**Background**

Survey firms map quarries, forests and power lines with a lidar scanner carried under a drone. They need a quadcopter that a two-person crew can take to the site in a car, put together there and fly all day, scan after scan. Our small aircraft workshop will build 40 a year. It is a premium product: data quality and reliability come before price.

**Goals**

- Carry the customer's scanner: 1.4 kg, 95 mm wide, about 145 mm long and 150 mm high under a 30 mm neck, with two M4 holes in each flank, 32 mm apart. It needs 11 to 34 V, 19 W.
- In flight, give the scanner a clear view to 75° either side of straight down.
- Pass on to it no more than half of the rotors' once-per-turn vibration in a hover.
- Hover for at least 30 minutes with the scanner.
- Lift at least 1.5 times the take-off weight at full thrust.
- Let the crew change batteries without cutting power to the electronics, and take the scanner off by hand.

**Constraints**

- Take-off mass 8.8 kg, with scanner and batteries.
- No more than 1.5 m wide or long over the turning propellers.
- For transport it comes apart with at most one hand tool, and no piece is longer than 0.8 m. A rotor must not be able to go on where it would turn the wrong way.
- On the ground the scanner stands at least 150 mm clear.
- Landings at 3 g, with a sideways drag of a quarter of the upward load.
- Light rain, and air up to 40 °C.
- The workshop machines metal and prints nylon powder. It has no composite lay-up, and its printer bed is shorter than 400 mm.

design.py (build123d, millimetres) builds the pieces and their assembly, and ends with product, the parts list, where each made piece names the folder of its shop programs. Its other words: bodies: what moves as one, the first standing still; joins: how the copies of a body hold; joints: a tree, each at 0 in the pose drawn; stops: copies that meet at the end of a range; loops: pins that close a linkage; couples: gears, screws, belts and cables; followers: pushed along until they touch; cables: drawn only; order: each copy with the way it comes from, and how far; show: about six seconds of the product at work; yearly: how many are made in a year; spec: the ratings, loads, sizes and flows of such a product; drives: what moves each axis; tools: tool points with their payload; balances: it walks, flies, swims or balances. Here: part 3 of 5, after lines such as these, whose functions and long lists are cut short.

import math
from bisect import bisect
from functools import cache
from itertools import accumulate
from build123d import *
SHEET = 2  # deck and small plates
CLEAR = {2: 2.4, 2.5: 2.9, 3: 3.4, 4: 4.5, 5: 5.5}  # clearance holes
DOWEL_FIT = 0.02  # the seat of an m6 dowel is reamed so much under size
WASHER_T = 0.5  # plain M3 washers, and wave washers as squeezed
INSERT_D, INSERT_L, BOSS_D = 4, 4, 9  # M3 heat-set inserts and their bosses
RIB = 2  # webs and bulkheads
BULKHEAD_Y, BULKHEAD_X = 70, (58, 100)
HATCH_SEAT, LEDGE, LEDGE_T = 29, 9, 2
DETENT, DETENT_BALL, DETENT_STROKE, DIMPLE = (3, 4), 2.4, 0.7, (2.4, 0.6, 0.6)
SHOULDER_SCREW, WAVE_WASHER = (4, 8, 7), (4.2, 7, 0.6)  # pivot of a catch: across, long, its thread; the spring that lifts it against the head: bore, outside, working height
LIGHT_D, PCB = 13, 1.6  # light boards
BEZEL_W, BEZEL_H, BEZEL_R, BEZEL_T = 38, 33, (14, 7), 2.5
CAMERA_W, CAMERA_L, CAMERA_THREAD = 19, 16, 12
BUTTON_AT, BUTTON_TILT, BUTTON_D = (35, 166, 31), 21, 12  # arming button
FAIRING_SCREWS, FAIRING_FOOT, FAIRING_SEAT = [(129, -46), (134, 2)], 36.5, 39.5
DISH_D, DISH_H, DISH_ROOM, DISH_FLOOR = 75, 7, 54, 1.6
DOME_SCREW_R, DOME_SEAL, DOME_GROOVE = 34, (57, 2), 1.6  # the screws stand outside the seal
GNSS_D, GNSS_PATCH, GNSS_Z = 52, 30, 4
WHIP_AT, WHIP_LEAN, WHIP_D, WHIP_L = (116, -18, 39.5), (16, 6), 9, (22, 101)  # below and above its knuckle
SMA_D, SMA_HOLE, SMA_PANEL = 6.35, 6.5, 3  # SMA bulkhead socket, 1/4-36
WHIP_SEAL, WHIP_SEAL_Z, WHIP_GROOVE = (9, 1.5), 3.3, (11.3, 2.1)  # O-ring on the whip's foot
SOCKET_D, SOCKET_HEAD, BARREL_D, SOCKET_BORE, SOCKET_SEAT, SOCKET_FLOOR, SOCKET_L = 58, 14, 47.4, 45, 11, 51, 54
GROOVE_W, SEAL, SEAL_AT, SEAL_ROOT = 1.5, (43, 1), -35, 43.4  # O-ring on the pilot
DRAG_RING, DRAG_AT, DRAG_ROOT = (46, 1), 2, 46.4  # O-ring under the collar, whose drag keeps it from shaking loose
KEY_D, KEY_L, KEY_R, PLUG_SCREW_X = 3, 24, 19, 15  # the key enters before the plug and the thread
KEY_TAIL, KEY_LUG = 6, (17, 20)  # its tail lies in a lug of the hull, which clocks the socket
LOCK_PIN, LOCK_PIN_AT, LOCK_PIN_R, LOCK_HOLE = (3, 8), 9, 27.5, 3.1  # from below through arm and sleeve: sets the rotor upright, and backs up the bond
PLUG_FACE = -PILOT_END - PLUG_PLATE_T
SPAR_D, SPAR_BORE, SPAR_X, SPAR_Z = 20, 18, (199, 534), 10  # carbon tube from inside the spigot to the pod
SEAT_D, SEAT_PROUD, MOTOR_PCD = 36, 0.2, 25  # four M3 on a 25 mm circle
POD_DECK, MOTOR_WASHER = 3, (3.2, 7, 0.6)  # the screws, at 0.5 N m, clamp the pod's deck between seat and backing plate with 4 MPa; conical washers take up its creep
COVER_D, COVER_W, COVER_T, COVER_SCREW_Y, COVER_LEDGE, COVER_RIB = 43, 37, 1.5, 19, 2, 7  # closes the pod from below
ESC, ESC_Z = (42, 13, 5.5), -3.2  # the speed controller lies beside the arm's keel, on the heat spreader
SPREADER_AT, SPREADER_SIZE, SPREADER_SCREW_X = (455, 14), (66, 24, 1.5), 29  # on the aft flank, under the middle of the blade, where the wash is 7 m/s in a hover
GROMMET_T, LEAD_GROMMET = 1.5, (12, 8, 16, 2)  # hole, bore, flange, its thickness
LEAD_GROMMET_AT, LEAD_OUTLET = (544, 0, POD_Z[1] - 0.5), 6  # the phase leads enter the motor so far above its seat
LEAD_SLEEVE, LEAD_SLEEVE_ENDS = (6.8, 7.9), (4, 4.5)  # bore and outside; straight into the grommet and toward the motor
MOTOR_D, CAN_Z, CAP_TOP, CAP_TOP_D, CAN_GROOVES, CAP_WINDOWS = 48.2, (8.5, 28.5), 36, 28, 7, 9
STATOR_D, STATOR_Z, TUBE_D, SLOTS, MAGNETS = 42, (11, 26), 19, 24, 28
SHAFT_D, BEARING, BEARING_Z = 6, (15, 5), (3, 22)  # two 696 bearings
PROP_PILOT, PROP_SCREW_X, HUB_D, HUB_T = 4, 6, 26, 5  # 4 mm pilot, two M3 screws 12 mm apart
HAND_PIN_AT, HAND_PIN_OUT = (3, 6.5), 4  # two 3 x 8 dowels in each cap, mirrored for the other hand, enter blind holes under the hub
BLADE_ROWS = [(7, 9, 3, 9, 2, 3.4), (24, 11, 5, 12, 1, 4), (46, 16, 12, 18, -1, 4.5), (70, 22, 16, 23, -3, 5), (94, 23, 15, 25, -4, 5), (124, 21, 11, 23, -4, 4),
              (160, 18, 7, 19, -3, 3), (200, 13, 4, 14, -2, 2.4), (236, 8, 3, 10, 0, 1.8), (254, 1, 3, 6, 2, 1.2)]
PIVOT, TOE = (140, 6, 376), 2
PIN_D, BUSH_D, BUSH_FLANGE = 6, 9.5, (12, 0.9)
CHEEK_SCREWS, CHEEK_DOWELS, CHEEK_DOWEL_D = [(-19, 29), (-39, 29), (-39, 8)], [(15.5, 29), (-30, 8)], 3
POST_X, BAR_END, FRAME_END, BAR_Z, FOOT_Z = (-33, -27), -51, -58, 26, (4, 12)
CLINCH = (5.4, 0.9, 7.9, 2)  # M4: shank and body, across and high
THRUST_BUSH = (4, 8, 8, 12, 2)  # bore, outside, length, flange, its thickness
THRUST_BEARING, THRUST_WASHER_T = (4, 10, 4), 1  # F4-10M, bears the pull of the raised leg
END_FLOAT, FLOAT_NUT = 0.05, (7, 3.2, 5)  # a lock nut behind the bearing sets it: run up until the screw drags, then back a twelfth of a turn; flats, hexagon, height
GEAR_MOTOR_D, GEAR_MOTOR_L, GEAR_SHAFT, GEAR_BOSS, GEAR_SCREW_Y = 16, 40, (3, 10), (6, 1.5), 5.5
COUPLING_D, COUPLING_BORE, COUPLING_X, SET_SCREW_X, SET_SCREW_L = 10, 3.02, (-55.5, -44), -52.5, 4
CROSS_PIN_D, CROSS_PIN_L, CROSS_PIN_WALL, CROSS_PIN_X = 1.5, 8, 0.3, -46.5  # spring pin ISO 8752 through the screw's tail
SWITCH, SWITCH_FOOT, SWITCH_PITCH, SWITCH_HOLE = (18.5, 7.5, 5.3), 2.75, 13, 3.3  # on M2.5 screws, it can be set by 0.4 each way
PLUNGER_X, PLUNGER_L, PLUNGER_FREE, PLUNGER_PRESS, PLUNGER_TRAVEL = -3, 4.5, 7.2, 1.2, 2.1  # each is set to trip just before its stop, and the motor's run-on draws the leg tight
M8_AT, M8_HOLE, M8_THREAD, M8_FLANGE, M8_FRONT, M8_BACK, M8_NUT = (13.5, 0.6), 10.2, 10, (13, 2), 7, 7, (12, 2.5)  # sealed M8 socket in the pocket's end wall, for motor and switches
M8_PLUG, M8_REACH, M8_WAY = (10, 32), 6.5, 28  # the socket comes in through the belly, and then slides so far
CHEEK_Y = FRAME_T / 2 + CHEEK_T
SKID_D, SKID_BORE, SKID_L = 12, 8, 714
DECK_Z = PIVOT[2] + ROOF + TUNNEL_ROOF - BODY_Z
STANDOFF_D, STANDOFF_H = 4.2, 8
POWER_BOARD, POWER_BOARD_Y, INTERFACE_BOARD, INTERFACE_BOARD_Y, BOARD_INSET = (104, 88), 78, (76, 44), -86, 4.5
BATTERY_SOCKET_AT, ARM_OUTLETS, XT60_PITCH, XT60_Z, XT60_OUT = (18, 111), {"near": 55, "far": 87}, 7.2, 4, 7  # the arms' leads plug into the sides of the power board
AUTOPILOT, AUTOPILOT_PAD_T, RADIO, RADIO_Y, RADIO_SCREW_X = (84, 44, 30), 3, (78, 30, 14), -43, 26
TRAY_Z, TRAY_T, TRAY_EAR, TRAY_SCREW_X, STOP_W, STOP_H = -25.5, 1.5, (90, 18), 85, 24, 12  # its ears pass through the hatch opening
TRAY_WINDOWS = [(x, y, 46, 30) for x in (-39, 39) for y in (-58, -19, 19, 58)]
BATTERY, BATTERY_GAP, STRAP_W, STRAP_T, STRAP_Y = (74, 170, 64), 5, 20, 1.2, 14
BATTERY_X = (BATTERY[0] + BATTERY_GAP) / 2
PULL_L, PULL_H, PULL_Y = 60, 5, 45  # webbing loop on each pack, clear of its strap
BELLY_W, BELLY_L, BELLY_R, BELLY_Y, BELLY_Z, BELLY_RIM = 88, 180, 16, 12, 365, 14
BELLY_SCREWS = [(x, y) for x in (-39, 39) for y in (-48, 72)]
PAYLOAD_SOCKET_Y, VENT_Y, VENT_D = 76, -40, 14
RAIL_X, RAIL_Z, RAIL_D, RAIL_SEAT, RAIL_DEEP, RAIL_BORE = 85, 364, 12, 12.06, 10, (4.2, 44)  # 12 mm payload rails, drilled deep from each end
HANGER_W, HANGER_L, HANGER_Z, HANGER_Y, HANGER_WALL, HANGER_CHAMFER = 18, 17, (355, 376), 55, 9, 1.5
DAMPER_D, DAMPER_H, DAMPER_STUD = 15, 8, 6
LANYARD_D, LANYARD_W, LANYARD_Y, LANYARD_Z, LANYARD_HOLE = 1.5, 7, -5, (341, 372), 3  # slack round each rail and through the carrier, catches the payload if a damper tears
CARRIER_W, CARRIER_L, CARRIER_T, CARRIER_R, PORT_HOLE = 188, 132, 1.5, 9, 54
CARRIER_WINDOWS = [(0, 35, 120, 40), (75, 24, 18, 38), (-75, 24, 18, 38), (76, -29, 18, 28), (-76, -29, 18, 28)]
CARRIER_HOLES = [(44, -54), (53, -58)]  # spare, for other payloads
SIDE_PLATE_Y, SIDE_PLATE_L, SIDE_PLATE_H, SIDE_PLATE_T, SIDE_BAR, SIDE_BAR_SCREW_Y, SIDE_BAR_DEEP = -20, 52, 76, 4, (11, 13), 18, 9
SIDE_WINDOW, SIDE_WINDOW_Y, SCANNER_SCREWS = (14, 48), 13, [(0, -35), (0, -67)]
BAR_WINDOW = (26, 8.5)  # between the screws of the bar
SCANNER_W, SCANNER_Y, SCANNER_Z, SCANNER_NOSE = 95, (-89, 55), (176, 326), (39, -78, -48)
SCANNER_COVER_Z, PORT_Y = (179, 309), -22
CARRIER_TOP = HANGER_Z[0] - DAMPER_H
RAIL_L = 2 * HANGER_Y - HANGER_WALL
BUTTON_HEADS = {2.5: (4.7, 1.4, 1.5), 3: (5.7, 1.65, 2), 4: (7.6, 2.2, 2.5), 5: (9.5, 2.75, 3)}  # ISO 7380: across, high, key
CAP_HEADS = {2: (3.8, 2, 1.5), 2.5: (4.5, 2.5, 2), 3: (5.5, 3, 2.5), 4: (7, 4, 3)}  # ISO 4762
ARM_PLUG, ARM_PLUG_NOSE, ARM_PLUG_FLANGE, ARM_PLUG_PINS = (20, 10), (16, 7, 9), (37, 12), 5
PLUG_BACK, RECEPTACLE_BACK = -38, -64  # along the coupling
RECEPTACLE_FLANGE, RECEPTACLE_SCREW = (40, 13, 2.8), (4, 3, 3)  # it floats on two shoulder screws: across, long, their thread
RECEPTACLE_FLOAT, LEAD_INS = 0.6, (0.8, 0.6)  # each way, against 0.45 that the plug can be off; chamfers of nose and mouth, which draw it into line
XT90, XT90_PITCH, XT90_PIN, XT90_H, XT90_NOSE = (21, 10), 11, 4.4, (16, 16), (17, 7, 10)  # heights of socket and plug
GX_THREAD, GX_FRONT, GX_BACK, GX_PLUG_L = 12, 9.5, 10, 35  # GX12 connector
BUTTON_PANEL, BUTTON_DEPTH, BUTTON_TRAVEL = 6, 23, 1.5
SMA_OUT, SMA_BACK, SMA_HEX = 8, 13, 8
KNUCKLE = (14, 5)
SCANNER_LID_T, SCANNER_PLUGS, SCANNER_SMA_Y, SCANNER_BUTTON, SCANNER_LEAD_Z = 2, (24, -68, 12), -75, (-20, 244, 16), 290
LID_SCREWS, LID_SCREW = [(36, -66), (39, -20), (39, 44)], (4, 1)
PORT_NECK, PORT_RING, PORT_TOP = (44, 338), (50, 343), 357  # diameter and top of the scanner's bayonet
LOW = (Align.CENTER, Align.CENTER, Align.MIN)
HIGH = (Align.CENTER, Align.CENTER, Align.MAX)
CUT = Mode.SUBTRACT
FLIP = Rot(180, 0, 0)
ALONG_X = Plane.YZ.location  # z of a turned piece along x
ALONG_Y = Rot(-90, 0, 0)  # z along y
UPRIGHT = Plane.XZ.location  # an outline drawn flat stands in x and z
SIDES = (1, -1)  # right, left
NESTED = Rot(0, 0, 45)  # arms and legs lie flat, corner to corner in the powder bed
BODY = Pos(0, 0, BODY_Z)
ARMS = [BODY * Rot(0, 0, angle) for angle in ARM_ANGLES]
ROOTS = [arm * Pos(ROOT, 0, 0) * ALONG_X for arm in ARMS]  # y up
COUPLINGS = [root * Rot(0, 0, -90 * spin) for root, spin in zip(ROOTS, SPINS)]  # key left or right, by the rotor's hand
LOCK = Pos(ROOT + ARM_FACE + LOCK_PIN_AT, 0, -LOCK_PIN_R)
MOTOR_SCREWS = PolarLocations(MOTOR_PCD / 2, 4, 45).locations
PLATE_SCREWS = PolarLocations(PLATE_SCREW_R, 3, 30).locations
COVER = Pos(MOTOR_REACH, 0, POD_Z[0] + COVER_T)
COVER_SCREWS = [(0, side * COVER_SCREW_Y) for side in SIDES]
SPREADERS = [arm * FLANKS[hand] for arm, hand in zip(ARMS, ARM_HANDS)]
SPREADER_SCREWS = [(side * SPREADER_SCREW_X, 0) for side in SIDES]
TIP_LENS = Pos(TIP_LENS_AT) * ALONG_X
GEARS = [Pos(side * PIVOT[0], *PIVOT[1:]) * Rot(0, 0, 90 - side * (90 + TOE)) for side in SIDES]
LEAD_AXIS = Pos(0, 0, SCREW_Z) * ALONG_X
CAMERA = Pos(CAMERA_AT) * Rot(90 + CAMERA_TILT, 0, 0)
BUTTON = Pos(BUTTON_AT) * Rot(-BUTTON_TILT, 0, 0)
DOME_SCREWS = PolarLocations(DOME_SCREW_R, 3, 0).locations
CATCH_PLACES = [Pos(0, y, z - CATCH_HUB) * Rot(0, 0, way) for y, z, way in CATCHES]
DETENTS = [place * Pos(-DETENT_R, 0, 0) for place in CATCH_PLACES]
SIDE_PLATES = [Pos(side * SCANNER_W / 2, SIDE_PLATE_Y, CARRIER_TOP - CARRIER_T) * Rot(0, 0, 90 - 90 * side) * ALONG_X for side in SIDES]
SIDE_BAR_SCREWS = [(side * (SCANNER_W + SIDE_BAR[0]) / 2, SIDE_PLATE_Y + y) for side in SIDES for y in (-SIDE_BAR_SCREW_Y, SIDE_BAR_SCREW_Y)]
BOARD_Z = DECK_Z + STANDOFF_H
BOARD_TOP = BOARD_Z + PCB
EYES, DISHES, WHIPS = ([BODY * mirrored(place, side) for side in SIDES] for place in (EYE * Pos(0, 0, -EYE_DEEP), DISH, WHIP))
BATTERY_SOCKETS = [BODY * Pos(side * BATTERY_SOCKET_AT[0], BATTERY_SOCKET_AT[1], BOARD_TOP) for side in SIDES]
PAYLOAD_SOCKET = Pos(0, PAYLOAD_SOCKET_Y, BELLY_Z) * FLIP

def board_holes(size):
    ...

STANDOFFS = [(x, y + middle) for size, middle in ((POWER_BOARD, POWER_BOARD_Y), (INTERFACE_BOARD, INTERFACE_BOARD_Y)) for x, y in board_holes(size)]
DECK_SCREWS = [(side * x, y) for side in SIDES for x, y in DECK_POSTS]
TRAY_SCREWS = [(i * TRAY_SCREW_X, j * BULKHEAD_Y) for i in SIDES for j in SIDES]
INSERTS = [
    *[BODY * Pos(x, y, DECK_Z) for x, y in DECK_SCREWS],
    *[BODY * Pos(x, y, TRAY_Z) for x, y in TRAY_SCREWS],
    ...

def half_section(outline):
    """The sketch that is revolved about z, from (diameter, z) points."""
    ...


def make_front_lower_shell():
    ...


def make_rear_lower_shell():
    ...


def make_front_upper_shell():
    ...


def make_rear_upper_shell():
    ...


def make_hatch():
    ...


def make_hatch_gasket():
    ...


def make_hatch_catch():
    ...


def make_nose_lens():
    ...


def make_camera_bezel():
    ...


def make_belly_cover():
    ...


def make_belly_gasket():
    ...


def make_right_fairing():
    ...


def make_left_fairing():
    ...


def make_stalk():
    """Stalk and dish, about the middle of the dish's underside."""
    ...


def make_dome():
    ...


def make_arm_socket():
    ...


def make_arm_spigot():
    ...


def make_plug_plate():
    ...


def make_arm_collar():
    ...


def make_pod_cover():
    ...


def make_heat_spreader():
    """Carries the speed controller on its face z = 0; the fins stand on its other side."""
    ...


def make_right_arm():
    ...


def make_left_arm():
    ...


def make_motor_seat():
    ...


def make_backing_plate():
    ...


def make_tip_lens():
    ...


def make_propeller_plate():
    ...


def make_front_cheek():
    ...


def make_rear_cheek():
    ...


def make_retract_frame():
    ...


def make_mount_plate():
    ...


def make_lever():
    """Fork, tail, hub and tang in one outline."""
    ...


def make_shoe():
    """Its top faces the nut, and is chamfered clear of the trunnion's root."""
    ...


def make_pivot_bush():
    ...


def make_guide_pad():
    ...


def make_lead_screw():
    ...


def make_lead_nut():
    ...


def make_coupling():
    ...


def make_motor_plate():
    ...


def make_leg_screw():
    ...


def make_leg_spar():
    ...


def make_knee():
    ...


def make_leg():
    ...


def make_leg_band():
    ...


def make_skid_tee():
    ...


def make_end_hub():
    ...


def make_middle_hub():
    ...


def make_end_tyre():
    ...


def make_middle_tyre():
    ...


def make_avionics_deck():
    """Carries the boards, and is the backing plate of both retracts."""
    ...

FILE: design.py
def tray_outline():
    """The flat part of the battery tray, up to its end stops."""
    with BuildSketch() as outline:
        Rectangle(2 * BATTERY[0] + BATTERY_GAP, BATTERY[1] - 12)
        with GridLocations(0, 2 * BULKHEAD_Y, 1, 2):
            Rectangle(2 * TRAY_EAR[0], TRAY_EAR[1])
        fillet(outline.vertices(), 3)
        with GridLocations(2 * BATTERY_X, 0, 2, 1):
            Rectangle(STOP_W, BATTERY[1] + 1 - 2 * TRAY_T)
        for x, y, width, length in TRAY_WINDOWS:
            with Locations((x, y)):
                RectangleRounded(width, length, 6, mode=CUT)
        SlotOverall(2 * STRAP_Y + STRAP_W + 8, BATTERY_GAP, rotation=90, mode=CUT)
        with Locations(*TRAY_SCREWS):
            Circle(CLEAR[3] / 2, mode=CUT)
    return outline.sketch


STOP_Y = BATTERY[1] / 2 + 0.5


def make_battery_tray():
    with BuildPart() as stop:
        with BuildSketch(Plane.YZ.offset(BATTERY_X)) as profile:
            Polygon((STOP_Y - 4, 0), (STOP_Y + TRAY_T, 0), (STOP_Y + TRAY_T, STOP_H), (STOP_Y, STOP_H), (STOP_Y, TRAY_T), (STOP_Y - 4, TRAY_T), align=None)
            fillet(profile.vertices().sort_by_distance((STOP_Y + TRAY_T, 0))[0], 2 * TRAY_T)
            fillet(profile.vertices().sort_by_distance((STOP_Y, TRAY_T))[0], TRAY_T)
        extrude(amount=STOP_W / 2, both=True)
        mirror(about=Plane.YZ)
        mirror(about=Plane.XZ)
    with BuildPart() as tray:
        extrude(tray_outline(), TRAY_T)
        add(stop.part)
    return tray.part


def make_autopilot_pad():
    with BuildPart() as pad:
        with BuildSketch():
            RectangleRounded(AUTOPILOT[0] - 8, AUTOPILOT[1] - 4, 4)
        extrude(amount=AUTOPILOT_PAD_T)
    return pad.part


def circuit_board(size, pins=()):
    with BuildPart() as board:
        with BuildSketch():
            RectangleRounded(*size, 3)
            with Locations(*board_holes(size)):
                Circle(3.2 / 2, mode=CUT)
            for pin in pins:
                with Locations(pin):
                    Circle(XT90_PIN / 2 + 0.1, mode=CUT)
        extrude(amount=PCB)
    return board.part


def make_power_board():
    x, y = BATTERY_SOCKET_AT
    return circuit_board(POWER_BOARD, [(side * x + way * XT90_PITCH / 2, y - POWER_BOARD_Y) for side in SIDES for way in SIDES])


def make_interface_board():
    return circuit_board(INTERFACE_BOARD)


def make_light_board():
    with BuildPart() as board:
        Cylinder(LIGHT_D / 2, PCB, align=LOW)
    return board.part

def make_hanger():
    """About the rail's axis, under its screw; the rail comes in from -y."""
    low, high = (z - RAIL_Z for z in HANGER_Z)
    with BuildPart() as hanger:
        with BuildSketch(Plane.XZ.offset(-HANGER_WALL / 2)) as outline:
            with Locations((0, (low + high) / 2)):
                Rectangle(HANGER_W, high - low)
            chamfer(outline.vertices(), HANGER_CHAMFER)
        extrude(amount=HANGER_L)
        with Locations(Pos(0, HANGER_WALL / 2 - HANGER_L, 0) * UPRIGHT):
            CounterBoreHole(CLEAR[5] / 2, RAIL_SEAT / 2, HANGER_L - HANGER_WALL)
        Hole(4 / 2)
    return hanger.part


def make_rail():
    with BuildPart() as rail:
        Cylinder(RAIL_D / 2, RAIL_L)
        chamfer(rail.edges().filter_by(GeomType.CIRCLE), 0.5)
        with Locations(Pos(0, 0, RAIL_L / 2), FLIP * Pos(0, 0, RAIL_L / 2)):
            Hole(5 / 2, RAIL_DEEP)
            Hole(RAIL_BORE[0] / 2, RAIL_BORE[1])
    return rail.part


def make_carrier():
    with BuildPart() as carrier:
        with BuildSketch():
            RectangleRounded(CARRIER_W, CARRIER_L, CARRIER_R)
            with Locations((0, PORT_Y)):
                Circle(PORT_HOLE / 2, mode=CUT)
            for x, y, width, length in CARRIER_WINDOWS:
                with Locations((x, y)):
                    RectangleRounded(width, length, 8, mode=CUT)
        extrude(amount=CARRIER_T)
        with GridLocations(2 * RAIL_X, 2 * HANGER_Y, 2, 2):
            Hole(CLEAR[4] / 2)
        with Locations(*SIDE_BAR_SCREWS):
            Hole(CLEAR[3] / 2)
        with Locations(*[(side * RAIL_X + k * LANYARD_W / 2, LANYARD_Y) for side in SIDES for k in SIDES]):
            Hole(LANYARD_HOLE / 2)
        with Locations(*[(side * x, y) for side in SIDES for x, y in CARRIER_HOLES]):
            Hole(CLEAR[4] / 2)
    return carrier.part


def make_side_plate():
    """Its face against the scanner on z = 0, its top edge on y = 0."""
    under = (Align.CENTER, Align.MAX)
    with BuildPart() as plate:
        with BuildSketch() as outline:
            Rectangle(SIDE_PLATE_L, SIDE_PLATE_H, align=under)
            fillet(outline.vertices().group_by(Axis.Y)[0], 8)
            with Locations((0, -(SIDE_PLATE_H + SIDE_BAR[1]) / 2)), GridLocations(2 * SIDE_WINDOW_Y, 0, 2, 1):
                SlotOverall(*SIDE_WINDOW[::-1], rotation=90, mode=CUT)
        extrude(amount=SIDE_PLATE_T)
        with BuildSketch():
            Rectangle(SIDE_PLATE_L, SIDE_BAR[1], align=under)
        extrude(amount=SIDE_BAR[0])
        with BuildSketch():
            with Locations((0, -SIDE_BAR[1] / 2)):
                SlotOverall(*BAR_WINDOW)
        extrude(amount=SIDE_BAR[0], mode=CUT)
        with Locations(*SCANNER_SCREWS):
            Hole(CLEAR[4] / 2)
        with Locations(*[Pos(side * SIDE_BAR_SCREW_Y, 0, SIDE_BAR[0] / 2) * ALONG_Y for side in SIDES]):
            Cylinder(3 / 2, SIDE_BAR_DEEP, align=HIGH, mode=CUT)
    return plate.part


# ================================================================== bought: rotor motor and propellers
def make_motor_base():
    ring = CAN_Z[0] - 0.5
    with BuildPart() as base:
        with BuildSketch():
            Circle(MOTOR_PCD / 2 + 3)
            with PolarLocations(0, 8, 22.5):
                Rectangle(MOTOR_D / 2, 8, align=(Align.MIN, Align.CENTER))
            Circle(MOTOR_D / 2 - 0.6, mode=Mode.INTERSECT)
        extrude(amount=ring - 3)
        revolve(half_section([(MOTOR_D - 5, ring - 3), (MOTOR_D - 1.2, ring - 3), (MOTOR_D - 1.2, ring), (MOTOR_D - 5, ring)]), Axis.Z)
        Cylinder(TUBE_D / 2, BEARING_Z[1] + BEARING[1], align=LOW)
        Hole(BEARING[0] / 2 - 1.2)
        Cylinder(BEARING[0] / 2, BEARING_Z[0] + BEARING[1], align=LOW, mode=CUT)
        with Locations((0, 0, BEARING_Z[1])):
            Cylinder(BEARING[0] / 2, BEARING[1], align=LOW, mode=CUT)
        with Locations(*MOTOR_SCREWS):
            Cylinder(3 / 2, ring - 3, align=LOW, mode=CUT)
    return base.part


def make_motor_stator():
    with BuildPart() as stator:
        with BuildSketch(Plane.XY.offset(STATOR_Z[0])):
            Circle(STATOR_D / 2)
            Circle(STATOR_D / 2 - 1, mode=CUT)
            with PolarLocations(STATOR_D / 2, SLOTS, 180 / SLOTS):  # slot openings
                Rectangle(4, 1.2, mode=CUT)
            with PolarLocations(0, SLOTS):  # teeth
                Rectangle(STATOR_D / 2 - 0.5, 1.6, align=(Align.MIN, Align.CENTER))
            Circle(TUBE_D / 2 + 3)
            Circle(TUBE_D / 2, mode=CUT)
        extrude(amount=STATOR_Z[1] - STATOR_Z[0])
    return stator.part


def make_motor_windings():
    inner, outer, height = TUBE_D / 2 + 3.2, STATOR_D / 2 - 1.3, STATOR_Z[1] - STATOR_Z[0]
    with BuildPart() as coil:
        for radius in (inner, outer):
            with BuildSketch(Plane.YZ.offset(radius)):
                SlotOverall(height + 4, 2 * math.pi * radius / SLOTS - 0.2, rotation=90)
        loft()
        Box(STATOR_D, 1.6, height, mode=CUT)
    with BuildPart() as windings:
        with Locations((0, 0, sum(STATOR_Z) / 2)), PolarLocations(0, SLOTS):
            add(coil.part)
    return windings.part


def make_motor_can():
    with BuildPart() as can:
        with Locations((0, 0, CAN_Z[0])):
            Cylinder(MOTOR_D / 2, CAN_Z[1] - CAN_Z[0], align=LOW)
        Hole(MOTOR_D / 2 - 1)
        with BuildSketch(Plane.XZ):
            with Locations(*[(MOTOR_D / 2, CAN_Z[1] - 2 * (k + 1)) for k in range(CAN_GROOVES)]):
                Rectangle(0.7, 0.8)
        revolve(axis=Axis.Z, mode=CUT)
    return can.part


def make_motor_magnets():
    with BuildPart() as magnets:
        with BuildSketch(Plane.XY.offset(STATOR_Z[0])):
            Circle(MOTOR_D / 2 - 1)
            Circle(STATOR_D / 2 + 0.3, mode=CUT)
            with PolarLocations(STATOR_D / 2, MAGNETS):
                Rectangle(8, 1, mode=CUT)
        extrude(amount=STATOR_Z[1] - STATOR_Z[0])
    return magnets.part


def make_motor_cap():
    r, low, race = MOTOR_D / 2, CAN_Z[1], BEARING_Z[1] + BEARING[1]
    with BuildPart() as cap:
        with BuildSketch(Plane.XZ):
            with BuildLine():
                outside = RadiusArc((CAP_TOP_D / 2, CAP_TOP), (r, low + 1.2), 13)
                inside = RadiusArc((CAP_TOP_D / 2, CAP_TOP - 2), (r - 2, low + 1), 12)
                Polyline(outside @ 1, (r, low), (r - 2, low), inside @ 1)
                Polyline(inside @ 0, (10, CAP_TOP - 2), (10, race + 2), (4.3, race + 2), (4.3, race), (SHAFT_D / 2, race), (SHAFT_D / 2, CAP_TOP), outside @ 0)
            make_face()
        revolve(axis=Axis.Z)
        with BuildSketch(Plane.XY.offset(low + 1.6)):  # cooling windows
            Circle(r + 1)
            Circle(CAP_TOP_D / 2 + 1.5, mode=CUT)
            with PolarLocations(r, CAP_WINDOWS):
                Rectangle(r, 3.5, mode=CUT)
        extrude(amount=CAP_TOP - low, mode=CUT)
        with Locations((0, 0, CAP_TOP)), GridLocations(2 * HAND_PIN_AT[0], 2 * HAND_PIN_AT[1], 2, 2):  # a pair for each hand
            Cylinder((LOCK_PIN[0] - DOWEL_FIT) / 2, LOCK_PIN[1] - HAND_PIN_OUT, align=HIGH, mode=CUT)
        with Locations((0, 0, CAP_TOP)), GridLocations(2 * PROP_SCREW_X, 0, 2, 1):
            Hole(3 / 2)
    return cap.part


def make_motor_shaft():
    groove = [(SHAFT_D, BEARING_Z[0] - 0.8), (SHAFT_D - 0.3, BEARING_Z[0] - 0.8), (SHAFT_D - 0.3, BEARING_Z[0]), (SHAFT_D, BEARING_Z[0])]
    with BuildPart() as shaft:
        revolve(half_section([(0, 1), (SHAFT_D, 1), *groove, (SHAFT_D, CAP_TOP), (PROP_PILOT, CAP_TOP), (PROP_PILOT, CAP_TOP + HUB_T - 1), (0, CAP_TOP + HUB_T - 1)]), Axis.Z)
    return shaft.part


def make_motor_circlip():
    with BuildPart() as clip:
        with BuildSketch(Plane.XY.offset(BEARING_Z[0])):
            Circle(SHAFT_D / 2 + 1.2)
            Circle(SHAFT_D / 2 - 0.15, mode=CUT)
            Rectangle(SHAFT_D, 1, align=(Align.MIN, Align.CENTER), mode=CUT)
        extrude(amount=-0.7)
    return clip.part


def make_ring(bore, outside, height):
    """A washer, a tube or the ring of a bearing."""
    with BuildPart() as ring:
        Cylinder(outside / 2, height, align=LOW)
        Hole(bore / 2)
    return ring.part


def blade_section(radius, ahead, lead_z, behind, trail_z, thickness):
    lead, trail = Vector(radius, ahead, lead_z), Vector(radius, -behind, trail_z)
    up = Vector(1, 0, 0).cross(lead - trail).normalized()
    skin = lambda heights: Edge.make_spline([lead, *(lead + (trail - lead) * f + up * h * thickness for f, h in zip((0.08, 0.3, 0.7), heights)), trail], parameters=[0, 0.16, 0.38, 0.72, 1])
    return Wire([skin((0.45, 0.7, 0.45)), skin((-0.22, -0.3, -0.1))])


def make_anticlockwise_propeller():
    with BuildPart() as propeller:
        Cylinder(HUB_D / 2, HUB_T, align=LOW)
        with PolarLocations(0, 2):
            add(Solid.make_loft([blade_section(*row) for row in BLADE_ROWS]))
        with Locations((0, 0, HUB_T), (0, 0, -HUB_T)):  # faced above and below
            Cylinder(CAP_TOP_D / 2 + 0.5, HUB_T, align=LOW, mode=CUT)
        Hole(PROP_PILOT / 2)
        with GridLocations(2 * PROP_SCREW_X, 0, 2, 1):
            Hole(1.6)
        with Locations(HAND_PIN_AT, (-HAND_PIN_AT[0], -HAND_PIN_AT[1])):  # blind, so that it cannot go on upside down
            Cylinder(1.6, HAND_PIN_OUT + 0.2, align=LOW, mode=CUT)
    return propeller.part


def make_clockwise_propeller():
    with BuildPart() as propeller:
        mirror(make_anticlockwise_propeller(), about=Plane.XZ)
    return propeller.part


# ================================================================== bought: electrics
def make_case(size, radius=3, screws=()):
    """A closed unit that stands on z = 0, with M3 holes in its underside."""
    with BuildPart() as case:
        Box(*size, align=LOW)
        fillet(case.edges().filter_by(Axis.Z), radius)
        chamfer(case.edges().group_by(Axis.Z)[-1], radius / 3)
        if screws:
            with Locations(*screws):
                Cylinder(3 / 2, 6, align=LOW, mode=CUT)
    return case.part


def arm_plug_flange(z, size, hole):
    with BuildSketch(Plane.XY.offset(z)) as flange:
        RectangleRounded(*size, 4)
        with GridLocations(2 * PLUG_SCREW_X, 0, 2, 1):
            Circle(hole / 2, mode=CUT)
    return flange.sketch


def make_arm_plug():
    with BuildPart() as plug:
        extrude(arm_plug_flange(PLUG_FACE, ARM_PLUG_FLANGE, 3.2), -SHEET)
        with BuildSketch(Plane.XY.offset(PLUG_FACE)):
            RectangleRounded(*ARM_PLUG, 3)
        extrude(amount=PLUG_BACK - PLUG_FACE)
        with BuildSketch(Plane.XY.offset(PLUG_FACE - SHEET)):
            RectangleRounded(*ARM_PLUG_NOSE[:2], 2)
        extrude(amount=-ARM_PLUG_NOSE[2])
        chamfer(plug.edges().group_by(Axis.Z)[0], LEAD_INS[0])
    return plug.part


def make_arm_receptacle():
    face = PLUG_FACE - SHEET - 0.2
    with BuildPart() as receptacle:
        extrude(arm_plug_flange(-SOCKET_L, RECEPTACLE_FLANGE[:2], RECEPTACLE_SCREW[0] + 2 * RECEPTACLE_FLOAT), -RECEPTACLE_FLANGE[2])
        with BuildSketch(Plane.XY.offset(face)):
            RectangleRounded(*ARM_PLUG, 3)
        extrude(amount=RECEPTACLE_BACK - face)
        with BuildSketch(Plane.XY.offset(face)):
            RectangleRounded(ARM_PLUG_NOSE[0] + 0.1, ARM_PLUG_NOSE[1] + 0.1, 2)
        extrude(amount=-ARM_PLUG_NOSE[2], mode=CUT)
        chamfer(receptacle.faces().sort_by(Axis.Z)[-1].inner_wires()[0].edges(), LEAD_INS[1])
    return receptacle.part


def xt90_outline(width, depth):
    """Two corners are cut off, so that it goes in one way only."""
    with BuildSketch() as outline:
        Rectangle(width, depth)
        chamfer(outline.vertices().group_by(Axis.X)[0], 2.5)
    return outline.sketch


def make_battery_socket():
    with BuildPart() as socket:
        extrude(xt90_outline(*XT90), XT90_H[0])
        extrude(Pos(0, 0, XT90_H[0]) * xt90_outline(*XT90_NOSE[:2]), -XT90_NOSE[2] - 0.5, mode=CUT)
        with GridLocations(XT90_PITCH, 0, 2, 1):
            Cylinder(XT90_PIN / 2, PCB + 2, align=HIGH)
    return socket.part


def make_battery_plug():
    with BuildPart() as plug:
        extrude(Pos(0, 0, XT90_H[0]) * xt90_outline(*XT90), XT90_H[1])
        extrude(Pos(0, 0, XT90_H[0]) * xt90_outline(XT90_NOSE[0] + 0.06, XT90_NOSE[1] + 0.06), -XT90_NOSE[2])
    return plug.part


def make_battery_strap():
    """Round one pack and the tray under it."""
    width, height = BATTERY[0], BATTERY[2] + TRAY_T
    with BuildPart() as strap:
        with BuildSketch(Plane.XZ):
            with Locations((0, height / 2)):
                RectangleRounded(width + 2 * STRAP_T, height + 2 * STRAP_T, STRAP_T)
                Rectangle(width, height, mode=CUT)
        extrude(amount=STRAP_W / 2, both=True)
    return strap.part


def make_battery_pull():
    with BuildPart() as pull:
        with BuildSketch(Plane.XZ):
            SlotOverall(PULL_L, PULL_H, align=(Align.CENTER, Align.MIN))
            with Locations((0, PULL_H / 2)):
                SlotOverall(PULL_L - 2 * STRAP_T, PULL_H - 2 * STRAP_T, mode=CUT)
        extrude(amount=STRAP_W / 2, both=True)
    return pull.part


def make_gnss_receiver():
    with BuildPart() as receiver:
        Cylinder(GNSS_D / 2, PCB, align=LOW)
        Box(GNSS_PATCH, GNSS_PATCH, PCB + 6, align=LOW)
    return receiver.part


def make_camera():
    back = -BEZEL_T - RIB
    with BuildPart() as camera:
        with Locations((0, 0, back)):
            Box(CAMERA_W, CAMERA_W, CAMERA_L, align=HIGH)
            Cylinder(CAMERA_THREAD / 2, 11, align=LOW)
        chamfer(camera.edges().sort_by(Axis.Z)[-1], 0.8)
        with Locations((0, 0, back + 9)):
            Cylinder(4, 2, align=LOW, mode=CUT)
            Sphere(3.5, arc_size1=0, align=LOW)
    return camera.part


def make_lock_ring():
    with BuildPart() as ring:
        Cylinder(CAMERA_THREAD / 2 + 2.5, 3, align=LOW)
        chamfer(ring.edges().sort_by(Axis.Z)[-1], 1)
        Hole(CAMERA_THREAD / 2)
    return ring.part


def make_panel_nut(bore, flats, height):
    with BuildPart() as nut:
        with BuildSketch():
            RegularPolygon(flats / 2, 6, major_radius=False)
            Circle(bore / 2, mode=CUT)
        extrude(amount=height)
    return nut.part


def make_button_body():
    with BuildPart() as body:
        revolve(half_section([(0, -BUTTON_DEPTH), (10, -BUTTON_DEPTH), (10, -12), (BUTTON_D, -12), (BUTTON_D, 0), (14, 0), (14, 0.7), (12.4, 1.5), (9.2, 1.5), (9.2, -1 - BUTTON_TRAVEL), (0, -1 - BUTTON_TRAVEL)]), Axis.Z)
    return body.part


def make_button_cap():
    with BuildPart() as cap:
        with Locations((0, 0, -1)):
            Cylinder(4.5, 2.8, align=LOW)
        fillet(cap.edges().sort_by(Axis.Z)[-1], 0.25)
    return cap.part


def make_payload_socket():
    with BuildPart() as socket:
        revolve(half_section([(0, -GX_BACK), (9.6, -GX_BACK), (9.6, -6.5), (12, -6.5), (12, -2), (15, -2), (15, 0), (GX_THREAD, 0), (GX_THREAD, GX_FRONT), (9.6, GX_FRONT), (9.6, 1), (0, 1)]), Axis.Z)
    return socket.part


def make_payload_plug():
    ring = [(9.3, GX_FRONT), (GX_THREAD, GX_FRONT), (GX_THREAD, 4.5), (15, 4.5), (15, 13)]
    with BuildPart() as plug:
        revolve(half_section([(0, 1), (9.3, 1), *ring, (13, 13), (13, GX_PLUG_L - 11), (9, GX_PLUG_L - 8), (9, GX_PLUG_L), (0, GX_PLUG_L)]), Axis.Z)
    return plug.part


def make_antenna_socket():
    with BuildPart() as socket:
        with BuildSketch(Plane.XY.offset(-SMA_PANEL)):
            RegularPolygon(SMA_HEX / 2, 6, major_radius=False)
        extrude(amount=-2)
        with Locations((0, 0, SMA_OUT)):
            Cylinder(SMA_D / 2, SMA_OUT + SMA_PANEL, align=HIGH)
        Cylinder(2, SMA_BACK, align=HIGH)
    return socket.part


def make_whip_antenna():
    knuckle = Pos(0, 0, WHIP_L[0]) * Rot(0, WHIP_LEAN[1] - WHIP_LEAN[0], 0)
    with BuildPart() as whip:
        with Locations(knuckle):
            Cylinder(WHIP_D / 2 - 0.2, WHIP_L[1], align=LOW)
        fillet(whip.edges().sort_by(Axis.Z)[-1], 3)
        with Locations(knuckle):
            with Locations((0, 0, -KNUCKLE[1] / 4), (0, 0, KNUCKLE[1] / 4)):
                Torus(KNUCKLE[0] / 2 - 1.6, 1.6)
            Cylinder(KNUCKLE[0] / 2 - 2, KNUCKLE[1])
        with Locations((0, 0, 2.2)):
            Cylinder(WHIP_D / 2, WHIP_L[0] - 3, align=LOW)
        Cylinder(SMA_D / 2, SMA_OUT, align=LOW, mode=CUT)
    return whip.part


# ================================================================== bought: retract
def make_gear_motor():
    with BuildPart() as motor:
        Cylinder(GEAR_MOTOR_D / 2, GEAR_MOTOR_L, align=HIGH)
        chamfer(motor.edges().filter_by(GeomType.CIRCLE), 0.4)
        Cylinder(GEAR_BOSS[0] / 2, GEAR_BOSS[1], align=LOW)
        Cylinder(GEAR_SHAFT[0] / 2 + 0.02, 12, mode=CUT)
        with GridLocations(2 * GEAR_SCREW_Y, 0, 2, 1):
            Cylinder(2 / 2, 4, align=HIGH, mode=CUT)
    return motor.part


def make_gear_motor_shaft():
    with BuildPart() as shaft:
        with Locations((0, 0, GEAR_SHAFT[1])):
            Cylinder(GEAR_SHAFT[0] / 2, GEAR_SHAFT[1] + 6, align=HIGH)
            with Locations((GEAR_SHAFT[0] - 1, 0, 0)):  # flat for the set screw
                Box(2, GEAR_SHAFT[0], 7, align=HIGH, mode=CUT)
    return shaft.part


def make_thrust_bush():
    bore, outside, length, flange, thick = THRUST_BUSH
    with BuildPart() as bush:
        revolve(half_section([(bore, thick - length), (outside - 0.4, thick - length), (outside, thick - length + 0.2), (outside, 0), (flange, 0), (flange, thick), (bore, thick)]), Axis.Z)
    return bush.part


def make_retract_socket():
    """Its flange seats on z = 0, behind the wall."""
    flange, thick = M8_FLANGE
    with BuildPart() as socket:
        revolve(half_section([(0, -M8_BACK), (M8_THREAD, -M8_BACK), (M8_THREAD, -thick), (flange, -thick), (flange, 0), (M8_THREAD, 0), (M8_THREAD, M8_FRONT), (8, M8_FRONT), (8, 0), (0, 0)]), Axis.Z)
    return socket.part


def make_retract_plug():
    d, length = M8_PLUG
    with BuildPart() as plug:
        revolve(half_section([(0, 0), (7.2, 0), (8, 0.4), (8, M8_REACH), (d, M8_REACH), (d, 13), (d - 1, 13), (d - 1, length - 7), (d - 3, length), (0, length)]), Axis.Z)
    return plug.part


def make_switch_case():
    """About the middle between its holes; the plunger points to +y."""
    with BuildPart() as case:
        with Locations((0, -SWITCH_FOOT)):
            Box(*SWITCH, align=(Align.CENTER, Align.MIN, Align.CENTER))
            fillet(case.edges().filter_by(Axis.Z), 1.5)
        with GridLocations(SWITCH_PITCH, 0, 2, 1):
            Hole(SWITCH_HOLE / 2)
        with Locations(Pos(PLUNGER_X, PLUNGER_FREE, 0) * ALONG_Y):
            Cylinder(0.9, PLUNGER_L + PLUNGER_TRAVEL, align=HIGH, mode=CUT)
    return case.part


def make_switch_plunger():
    with BuildPart() as plunger:
        with Locations(Pos(PLUNGER_X, PLUNGER_FREE, 0) * ALONG_Y):
            Cylinder(0.85, PLUNGER_L, align=HIGH)
        fillet(plunger.edges().group_by(Axis.Y)[-1], 0.3)
    return plunger.part


# ================================================================== bought: scanner, from the floor
def scanner_plan(grow):
    half, (front, rear), (nose, corner, shoulder) = SCANNER_W / 2 + grow, SCANNER_Y, SCANNER_NOSE
    with BuildSketch() as plan:
        with BuildLine():
            bow = ThreePointArc((-nose - grow, corner - grow / 2), (0, front - grow), (nose + grow, corner - grow / 2))
            Polyline(bow @ 1, (half, shoulder), (half, rear + grow), (-half, rear + grow), (-half, shoulder), bow @ 0)
        make_face()
        fillet(plan.vertices(), 8 + grow)
    return plan.sketch


def make_scanner_housing():
    (low, high), (button_y, button_z, button_d) = SCANNER_Z, SCANNER_BUTTON
    with BuildPart() as housing:
        extrude(Pos(0, 0, low) * scanner_plan(0), high - low)
        chamfer(housing.edges().group_by(Axis.Z)[0], 2)
        with Locations((0, 0, low)):  # laser window
            Cylinder(36, 2, align=LOW, mode=CUT)
        with Locations(Pos(SCANNER_W / 2, button_y, button_z) * ALONG_X):
            Cone(button_d / 2, button_d / 2 - 2, 4, align=LOW)
        with Locations(Pos(0, SCANNER_Y[1], SCANNER_LEAD_Z) * ALONG_Y):
            Cylinder(6, 8, align=LOW)
        with Locations((-24, SCANNER_NOSE[1], low), (24, SCANNER_NOSE[1], low)):  # screw heads
            Cylinder(1.8, 3)
        with Locations(*[plate * Pos(spot) for plate in SIDE_PLATES for spot in SCANNER_SCREWS]):
            Cylinder(4 / 2, 8, align=HIGH, mode=CUT)
    return housing.part


def make_scanner_cover():
    low, high = SCANNER_COVER_Z
    with BuildPart() as cover:
        with BuildSketch(Plane.XZ.offset(-SCANNER_NOSE[2])) as front:
            Polygon((SCANNER_NOSE[0], low), (SCANNER_W / 2, high), (-SCANNER_W / 2, high), (-SCANNER_NOSE[0], low), align=None)
            fillet(front.vertices().group_by(Axis.Y)[0], 25)
        extrude(amount=SCANNER_W)
        extrude(Pos(0, 0, low - 1) * scanner_plan(1), high - low + 2, mode=Mode.INTERSECT)
        extrude(Pos(0, 0, low - 1) * scanner_plan(0), high - low + 2, mode=CUT)
    return cover.part


def make_scanner_lid():
    top = SCANNER_Z[1] + SCANNER_LID_T
    with BuildPart() as lid:
        extrude(Pos(0, 0, SCANNER_Z[1]) * scanner_plan(-2), SCANNER_LID_T)
        with Locations((0, PORT_Y, top)):
            Cylinder(PORT_NECK[0] / 2, PORT_NECK[1] - top, align=LOW)
        with Locations((0, SCANNER_SMA_Y, top)):  # socket for its own satellite antenna
            Cylinder(SMA_HEX / 2, 2, align=LOW)
            Cylinder(SMA_D / 2, 10, align=LOW)
        with Locations(*[(side * x, y, top) for side in SIDES for x, y in LID_SCREWS]):
            Cylinder(LID_SCREW[0] / 2, LID_SCREW[1], align=LOW)
    return lid.part


def make_scanner_bayonet():
    (neck, low), (ring, high) = PORT_NECK, PORT_RING
    with BuildPart() as bayonet:
        revolve(half_section([(0, low), (ring - 2, low), (ring, low + 1), (ring, high), (neck, high), (neck, PORT_TOP - 1), (neck - 2, PORT_TOP), (neck - 8, PORT_TOP), (neck - 8, PORT_TOP - 4), (0, PORT_TOP - 4)]), Axis.Z)
    return bayonet.part


def make_scanner_socket_cap():
    size = SCANNER_PLUGS[2]
    with BuildPart() as cap:
        revolve(half_section([(0, 0), (size - 1.5, 0), (size - 1.5, size - 4), (size, size - 4), (size, size - 1), (size - 2, size), (0, size)]), Axis.Z)
    return cap.part


# ================================================================== standard parts
def keyed_screw(outline, d, length, key):
    """A screw with that outline of its head, and a hexagon socket."""
    top = outline[-1][1]
    with BuildPart() as screw:
        revolve(half_section([(0, -length), (0.76 * d, -length), (d, 0.12 * d - length), (d, 0), *outline, (0, top)]), Axis.Z)
        with BuildSketch(Plane.XY.offset(top)):
            RegularPolygon(key / 2, 6, major_radius=False)
        extrude(amount=-0.55 * top, mode=CUT)
    return screw.part


def make_cap_screw(d, length):
    head, high, key = CAP_HEADS[d]
    return keyed_screw([(head, 0), (head, 0.9 * high), (0.91 * head, high)], d, length, key)


def make_button_screw(d, length):
    head, high, key = BUTTON_HEADS[d]
    return keyed_screw([(head, 0), (head, 0.15 * high), (0.91 * head, 0.4 * high), (0.7 * head, 0.75 * high), (1.2 * key, high)], d, length, key)


def make_shoulder_screw(d, length, threaded):
    head = 7
    with BuildPart() as screw:
        revolve(half_section([(0, -threaded), (2.4, -threaded), (3, 0.3 - threaded), (3, 0), (d, 0), (d, length), (head, length), (head, length + 2.7), (head - 0.6, length + 3), (0, length + 3)]), Axis.Z)
        with BuildSketch(Plane.XY.offset(length + 3)):
            RegularPolygon(2 / 2, 6, major_radius=False)
        extrude(amount=-1.5, mode=CUT)
    return screw.part


def make_detent_body():
    with BuildPart() as body:
        Cylinder(DETENT[0] / 2, DETENT[1], align=HIGH)
        Cylinder(DETENT_BALL / 2 + 0.02, DETENT_BALL + DETENT_STROKE, align=HIGH, mode=CUT)
    return body.part


def make_detent_ball():
    with BuildPart() as ball:
        with Locations((0, 0, DETENT_STROKE)):
            Sphere(DETENT_BALL / 2, align=HIGH)
    return ball.part


def make_set_screw():
    with BuildPart() as screw:
        Cylinder(3 / 2, SET_SCREW_L, align=HIGH)
        chamfer(screw.edges().sort_by(Axis.Z)[0], 0.35)
        with BuildSketch():
            RegularPolygon(1.5 / 2, 6, major_radius=False)
        extrude(amount=-1.2, mode=CUT)
    return screw.part


def make_tapping_screw(length):
    with BuildPart() as screw:
        revolve(half_section([(0, -length), (0.4, -length), (2.2, 1.8 - length), (2.2, 0), (4.2, 0), (4.2, 1), (2.8, 1.8), (0, 1.8)]), Axis.Z)
    return screw.part


def make_dowel(d, length):
    with BuildPart() as dowel:
        Cylinder(d / 2, length, align=LOW)
        chamfer(dowel.edges().filter_by(GeomType.CIRCLE), d / 10)
    return dowel.part


def make_cross_pin():
    with BuildPart() as pin:
        Cylinder(CROSS_PIN_D / 2, CROSS_PIN_L)
        chamfer(pin.edges().filter_by(GeomType.CIRCLE), CROSS_PIN_WALL / 2)
        Hole(CROSS_PIN_D / 2 - CROSS_PIN_WALL)
        Box(CROSS_PIN_D, 0.18, CROSS_PIN_L, align=(Align.MIN, Align.CENTER, Align.CENTER), mode=CUT)
    return pin.part


def make_insert():
    with BuildPart() as insert:
        Cylinder(INSERT_D / 2, INSERT_L, align=HIGH)
        Hole(3 / 2)
    return insert.part


def make_clinch_nut():
    shank, depth, body, high = CLINCH
    with BuildPart() as nut:
        revolve(half_section([(4, -depth), (shank, -depth), (shank, 0), (body, 0), (body, high), (4, high)]), Axis.Z)
    return nut.part


def make_lock_nut():
    flats, hexagon, height = FLOAT_NUT
    with BuildPart() as nut:
        with BuildSketch():
            RegularPolygon(flats / 2, 6, major_radius=False)
        extrude(amount=hexagon)
        with Locations((0, 0, hexagon)):
            Cone(flats / 2 - 0.2, flats / 2 - 0.7, height - hexagon, align=LOW)
        Hole(4 / 2)
    return nut.part


def make_thumb_nut():
    with BuildPart() as nut:
        revolve(half_section([(4, 0), (8, 0), (8, 5.2), (15.2, 5.2), (16, 5.6), (16, 8.8), (15.2, 9.2), (4, 9.2)]), Axis.Z)
    return nut.part


def make_o_ring(bore, cord):
    with BuildPart() as ring:
        Torus((bore + cord) / 2, cord / 2)
    return ring.part


def make_grommet(hole, bore, flange, thick):
    with BuildPart() as grommet:
        with Locations((0, 0, thick / 2), (0, 0, -GROMMET_T - thick / 2)):
            Cylinder(flange / 2, thick)
        fillet(grommet.edges().filter_by(GeomType.CIRCLE), 0.4 * thick)
        Cylinder(hole / 2, GROMMET_T, align=HIGH)
        Hole(bore / 2)
    return grommet.part


def make_lead_sleeve():
    """From the grommet's axis at the height of the motor's seat."""
    (bore, outside), (down, on) = LEAD_SLEEVE, LEAD_SLEEVE_ENDS
    with BuildPart() as sleeve:
        with BuildLine(Plane.XZ):
            FilletPolyline((0, -down), (0, LEAD_OUTLET), (LEAD_OUTLET + on, LEAD_OUTLET), radius=LEAD_OUTLET)
        with BuildSketch(Plane.XY.offset(-down)):
            Circle(outside / 2)
            Circle(bore / 2, mode=CUT)
        sweep()
    return sleeve.part


def make_damper_plate():
    with BuildPart() as plate:
        Cylinder(DAMPER_D / 2 - 0.3, 1, align=LOW)
        Cylinder(4 / 2, DAMPER_STUD, align=HIGH)
        chamfer(plate.edges().sort_by(Axis.Z)[0], 0.5)
    return plate.part


def make_damper_rubber():
    with BuildPart() as rubber:
        with Locations((0, 0, DAMPER_H / 2)):
            Cylinder(DAMPER_D / 2, DAMPER_H - 2)
            Torus(DAMPER_D / 2 - 1, 2.8, mode=CUT)
    return rubber.part


def make_lanyard():
    """About its rail's axis; wide over the rail, narrow through the carrier."""
    (low, high), half, wide = (z - RAIL_Z for z in LANYARD_Z), LANYARD_W / 2, RAIL_D / 2 + LANYARD_D
    with BuildPart() as lanyard:
        with BuildLine(Plane.XZ):
            waist = CARRIER_TOP + 3 - RAIL_Z
            FilletPolyline((half, low), (half, waist), (wide, -half), (wide, high), (-wide, high), (-wide, -half), (-half, waist), (-half, low), radius=half - 0.5, close=True)
        with BuildSketch(Plane.YZ.shift_origin((0, 0, high))):
            Circle(LANYARD_D / 2)
        sweep()
    return lanyard.part


def make_vent():
    with BuildPart() as vent:
        Cylinder(VENT_D / 2, 0.3, align=LOW)
    return vent.part


def make_laser_window():
    with BuildPart() as window:
        Cylinder(36, 2, align=LOW)
    return window.part


# ================================================================== assembly
if __name__ == "__main__":
    REAR = list(zip(GEARS, SIDES))  # each retract, and the way along its hinge that leads aft
    facing = lambda way: Rot(-90 * way, 0, 0)  # z along y, or against it
    arm_right, arm_left, leg = NESTED.inverse() * make_right_arm(), NESTED.inverse() * make_left_arm(), NESTED.inverse() * make_leg()
    socket, spigot, collar, plug_plate, spreader, drag_ring = make_arm_socket(), make_arm_spigot(), make_arm_collar(), make_plug_plate(), make_heat_spreader(), make_o_ring(*DRAG_RING)
    receptacle, plug, controller, key, arm_seal = make_arm_receptacle(), make_arm_plug(), make_case(ESC, 2), make_dowel(KEY_D, KEY_L), make_o_ring(*SEAL)
    seat, tip_lens, nose_lens, light = make_motor_seat(), make_tip_lens(), make_nose_lens(), make_light_board()
    spar, lock_pin, backing_plate, cover_screw = make_ring(SPAR_BORE, SPAR_D, SPAR_X[1] - SPAR_X[0]), make_dowel(*LOCK_PIN), make_backing_plate(), make_tapping_screw(6.5)
    lead_grommet, lead_sleeve, pod_cover, motor_washer = make_grommet(*LEAD_GROMMET), make_lead_sleeve(), make_pod_cover(), make_ring(*MOTOR_WASHER)
    receptacle_screw, whip_seal = make_shoulder_screw(*RECEPTACLE_SCREW), make_o_ring(*WHIP_SEAL)
    base, stator, windings, can, magnets = make_motor_base(), make_motor_stator(), make_motor_windings(), make_motor_can(), make_motor_magnets()
    cap, shaft, circlip = make_motor_cap(), make_motor_shaft(), make_motor_circlip()
    inner_ring, outer_ring = make_ring(SHAFT_D, 8.9, BEARING[1]), make_ring(9, *BEARING)
    anticlockwise, clockwise, propeller_plate = make_anticlockwise_propeller(), make_clockwise_propeller(), make_propeller_plate()
    frame, front_cheek, rear_cheek, pivot_bush, lever, pin = make_retract_frame(), make_front_cheek(), make_rear_cheek(), make_pivot_bush(), make_lever(), make_dowel(PIN_D, 2 * CHEEK_Y)
    lead_screw, lead_nut, coupling, thrust_bush, motor_plate = make_lead_screw(), make_lead_nut(), make_coupling(), make_thrust_bush(), make_motor_plate()
    gear_motor, gear_shaft, switch, plunger, leg_screw = make_gear_motor(), make_gear_motor_shaft(), make_switch_case(), make_switch_plunger(), make_leg_screw()
    band, tee, skid = make_leg_band(), make_skid_tee(), make_ring(SKID_BORE, SKID_D, SKID_L)
    mount_plate, clinch_nut, cheek_dowel, cross_pin, shoe = make_mount_plate(), make_clinch_nut(), make_dowel(CHEEK_DOWEL_D, 2 * CHEEK_Y), make_cross_pin(), make_shoe()
    guide_pad, float_nut, retract_socket, retract_socket_nut, retract_plug = make_guide_pad(), make_lock_nut(), make_retract_socket(), make_panel_nut(M8_THREAD, *M8_NUT), make_retract_plug()

    bore, outside, width = THRUST_BEARING
    thrust_race, thrust_washer, knee, leg_spar = make_ring(bore + 0.2, outside, width - THRUST_WASHER_T), make_ring(bore, outside - 0.2, THRUST_WASHER_T), make_knee(), make_leg_spar()
    end_hub, middle_hub, end_tyre, middle_tyre = make_end_hub(), make_middle_hub(), make_end_tyre(), make_middle_tyre()
    stalk, dome, receiver, dome_seal, dome_screw = make_stalk(), make_dome(), make_gnss_receiver(), make_o_ring(*DOME_SEAL), make_tapping_screw(9.5)
    whip, antenna_socket, antenna_nut, catch, shoulder_screw = make_whip_antenna(), make_antenna_socket(), make_panel_nut(SMA_D, SMA_HEX, 2), make_hatch_catch(), make_shoulder_screw(*SHOULDER_SCREW)
    battery, strap, battery_socket, battery_plug = make_case(BATTERY), make_battery_strap(), make_battery_socket(), make_battery_plug()
    hanger, rail, side_plate, damper_plate, damper_rubber, socket_cap = make_hanger(), make_rail(), make_side_plate(), make_damper_plate(), make_damper_rubber(), make_scanner_socket_cap()
    detent, detent_ball, pull, lanyard = make_detent_body(), make_detent_ball(), make_battery_pull(), make_lanyard()
    insert, standoff, thumb_nut, washer, wave_washer, set_screw = make_insert(), make_ring(3, STANDOFF_D, STANDOFF_H), make_thumb_nut(), make_ring(4.3, 9, 0.8), make_ring(*WAVE_WASHER), make_set_screw()
    washer_m3, washer_m4 = make_ring(3.2, 7, WASHER_T), make_ring(4.3, 9, WASHER_T)
    cap_m2x5, cap_m2_5x8, cap_m4x10 = (make_cap_screw(*size) for size in ((2, 5), (2.5, 8), (4, 10)))
    m2_5x6, m2_5x10, m3x5, m3x6, m3x8, m3x12, m4x10, m5x16 = (make_button_screw(*size) for size in ((2.5, 6), (2.5, 10), (3, 5), (3, 6), (3, 8), (3, 12), (4, 10), (5, 16)))
    gear_motors = [gear * Pos(FRAME_END - SHEET, 0, 0) * LEAD_AXIS for gear in GEARS]

    assembly = Compound(children=[
        BODY * make_rear_lower_shell(),  # Rear lower shell-1
        BODY * make_front_lower_shell(),  # Front lower shell-1
        BODY * make_rear_upper_shell(),  # Rear upper shell-1
        BODY * make_front_upper_shell(),  # Front upper shell-1
        *[place * insert for place in INSERTS],  # Insert
        BODY * make_hatch(),  # Hatch-1
        BODY * Pos(0, 0, HATCH_SEAT) * make_hatch_gasket(),  # Hatch gasket-1
        *[BODY * place * catch for place in CATCH_PLACES],  # Hatch catch
        *[BODY * place * wave_washer for place in CATCH_PLACES],  # Wave washer
        *[BODY * place * detent for place in DETENTS],  # Detent
        *[BODY * place * detent_ball for place in DETENTS],  # Detent ball
        *[BODY * place * shoulder_screw for place in CATCH_PLACES],  # Catch screw
        *[eye * nose_lens for eye in EYES],  # Nose lens
        *[place * light for place in (*[a * TIP_LENS * Pos(0, 0, -PCB) for a in ARMS], *EYES)],  # Light board
        BODY * CAMERA * make_camera_bezel(),  # Camera bezel-1
        BODY * CAMERA * make_camera(),  # Camera-1
        BODY * CAMERA * make_lock_ring(),  # Camera lock ring-1
        BODY * BUTTON * make_button_body(),  # Arming switch-1
        BODY * BUTTON * make_button_cap(),  # Arming button-1
        BODY * BUTTON * Pos(0, 0, -BUTTON_PANEL) * FLIP * make_panel_nut(BUTTON_D, 14, 3),  # Arming switch nut-1
        Pos(0, 0, BELLY_Z) * make_belly_cover(),  # Belly cover-1
        Pos(0, 0, BELLY_Z) * make_belly_gasket(),  # Belly gasket-1
        *[Pos(x, y, BELLY_Z - SHEET) * FLIP * m3x6 for x, y in BELLY_SCREWS],  # Belly screw
        Pos(0, VENT_Y, BELLY_Z) * make_vent(),  # Vent membrane-1
        PAYLOAD_SOCKET * make_payload_socket(),  # Payload socket-1
        PAYLOAD_SOCKET * Pos(0, 0, SHEET) * make_panel_nut(GX_THREAD, 14, 2),  # Payload socket nut-1
        PAYLOAD_SOCKET * make_payload_plug(),  # Payload plug-1

        BODY * make_right_fairing(),  # Right fairing-1
        BODY * make_left_fairing(),  # Left fairing-1
        *[BODY * Pos(side * x, y, FAIRING_SEAT) * m3x8 for side in SIDES for x, y in FAIRING_SCREWS],  # Fairing screw
        *[dish * stalk for dish in DISHES],  # Stalk
        *[dish * Pos(0, 0, GNSS_Z) * receiver for dish in DISHES],  # Satellite receiver
        *[dish * Pos(0, 0, DISH_H - DOME_GROOVE / 2) * dome_seal for dish in DISHES],  # Dome seal
        *[dish * Pos(0, 0, DISH_H) * dome for dish in DISHES],  # Dome
        *[dish * place * Pos(0, 0, 2) * FLIP * dome_screw for dish in DISHES for place in DOME_SCREWS],  # Dome screw
        *[place * antenna_socket for place in WHIPS],  # Antenna socket
        *[place * antenna_nut for place in WHIPS],  # Antenna nut
        *[place * whip for place in WHIPS],  # Whip antenna
        *[place * Pos(0, 0, WHIP_SEAL_Z) * whip_seal for place in WHIPS],  # Whip seal

        BODY * Pos(0, 0, DECK_Z) * make_avionics_deck(),  # Avionics deck-1
        *[BODY * Pos(x, y, DECK_Z + SHEET) * m3x6 for x, y in DECK_SCREWS],  # Deck screw
        *[BODY * Pos(x, y, DECK_Z) * standoff for x, y in STANDOFFS],  # Standoff
        BODY * Pos(0, POWER_BOARD_Y, BOARD_Z) * make_power_board(),  # Power board-1
        BODY * Pos(0, INTERFACE_BOARD_Y, BOARD_Z) * make_interface_board(),  # Interface board-1
        *[BODY * Pos(x, y, BOARD_TOP) * m3x6 for x, y in STANDOFFS],  # Board screw
        BODY * Pos(0, PIVOT[1], DECK_Z + SHEET) * make_autopilot_pad(),  # Autopilot pad-1
        BODY * Pos(0, PIVOT[1], DECK_Z + SHEET + AUTOPILOT_PAD_T) * make_case(AUTOPILOT, 5),  # Autopilot-1
        BODY * Pos(0, RADIO_Y, DECK_Z + SHEET) * make_case(RADIO, 3, [(side * RADIO_SCREW_X, 0) for side in SIDES]),  # Radio-1
        *[BODY * Pos(side * RADIO_SCREW_X, RADIO_Y, DECK_Z) * FLIP * m3x6 for side in SIDES],  # Radio screw
        BODY * Pos(0, 0, TRAY_Z) * make_battery_tray(),  # Battery tray-1
        *[BODY * Pos(x, y, TRAY_Z + TRAY_T) * m3x6 for x, y in TRAY_SCREWS],  # Tray screw
        *[BODY * Pos(side * BATTERY_X, 0, TRAY_Z + TRAY_T) * battery for side in SIDES],  # Battery
        *[BODY * Pos(side * BATTERY_X, side * STRAP_Y, TRAY_Z) * strap for side in SIDES],  # Battery strap
        *[BODY * Pos(side * BATTERY_X, PULL_Y, TRAY_Z + TRAY_T + BATTERY[2]) * pull for side in SIDES],  # Battery pull
        *[place * battery_socket for place in BATTERY_SOCKETS],  # Battery socket
        *[place * battery_plug for place in BATTERY_SOCKETS],  # Battery plug

        *[place * socket for place in COUPLINGS],  # Arm socket
        *[place * Pos(0, KEY_R, -SOCKET_L - KEY_TAIL) * key for place in COUPLINGS],  # Key pin
        *[place * receptacle for place in COUPLINGS],  # Arm receptacle
        *[place * Pos(side * PLUG_SCREW_X, 0, -SOCKET_L) * FLIP * receptacle_screw for place in COUPLINGS for side in SIDES],  # Receptacle screw
        *[place * spigot for place in COUPLINGS],  # Arm spigot
        *[place * collar for place in ROOTS],  # Arm collar
        *[place * Pos(0, 0, SEAL_AT) * arm_seal for place in COUPLINGS],  # Arm seal
        *[place * Pos(0, 0, DRAG_AT) * drag_ring for place in COUPLINGS],  # Collar drag ring
        *[place * Pos(0, 0, PLUG_FACE) * plug_plate for place in COUPLINGS],  # Plug plate
        *[place * Pos(0, 0, PLUG_FACE) * spot * FLIP * m2_5x6 for place in COUPLINGS for spot in PLATE_SCREWS],  # Plate screw
        *[place * plug for place in COUPLINGS],  # Arm plug
        *[place * Pos(side * PLUG_SCREW_X, 0, PLUG_FACE - SHEET) * FLIP * m3x5 for place in COUPLINGS for side in SIDES],  # Plug screw
        *[place * spreader for place in SPREADERS],  # Heat spreader
        *[place * Pos(x, y, -SPREADER_SIZE[2]) * FLIP * m3x6 for place in SPREADERS for x, y in SPREADER_SCREWS],  # Spreader screw
        *[place * Pos(x, y) * FLIP * insert for place in SPREADERS for x, y in SPREADER_SCREWS],  # Spreader insert
        *[place * Pos(0, ESC_Z) * controller for place in SPREADERS],  # Speed controller
        *[place * arm_right for place in ARMS[1:3]],  # Right arm
        *[place * arm_left for place in ARMS[0::3]],  # Left arm
        *[place * COVER * pod_cover for place in ARMS],  # Pod cover
        *[place * COVER * Pos(x, y, -COVER_T) * FLIP * cover_screw for place in ARMS for x, y in COVER_SCREWS],  # Pod cover screw
        *[place * Pos(SPAR_X[0], 0, SPAR_Z) * ALONG_X * spar for place in ARMS],  # Arm spar
        *[place * LOCK * lock_pin for place in ARMS],  # Lock pin
        *[place * TIP_LENS * tip_lens for place in ARMS],  # Tip lens
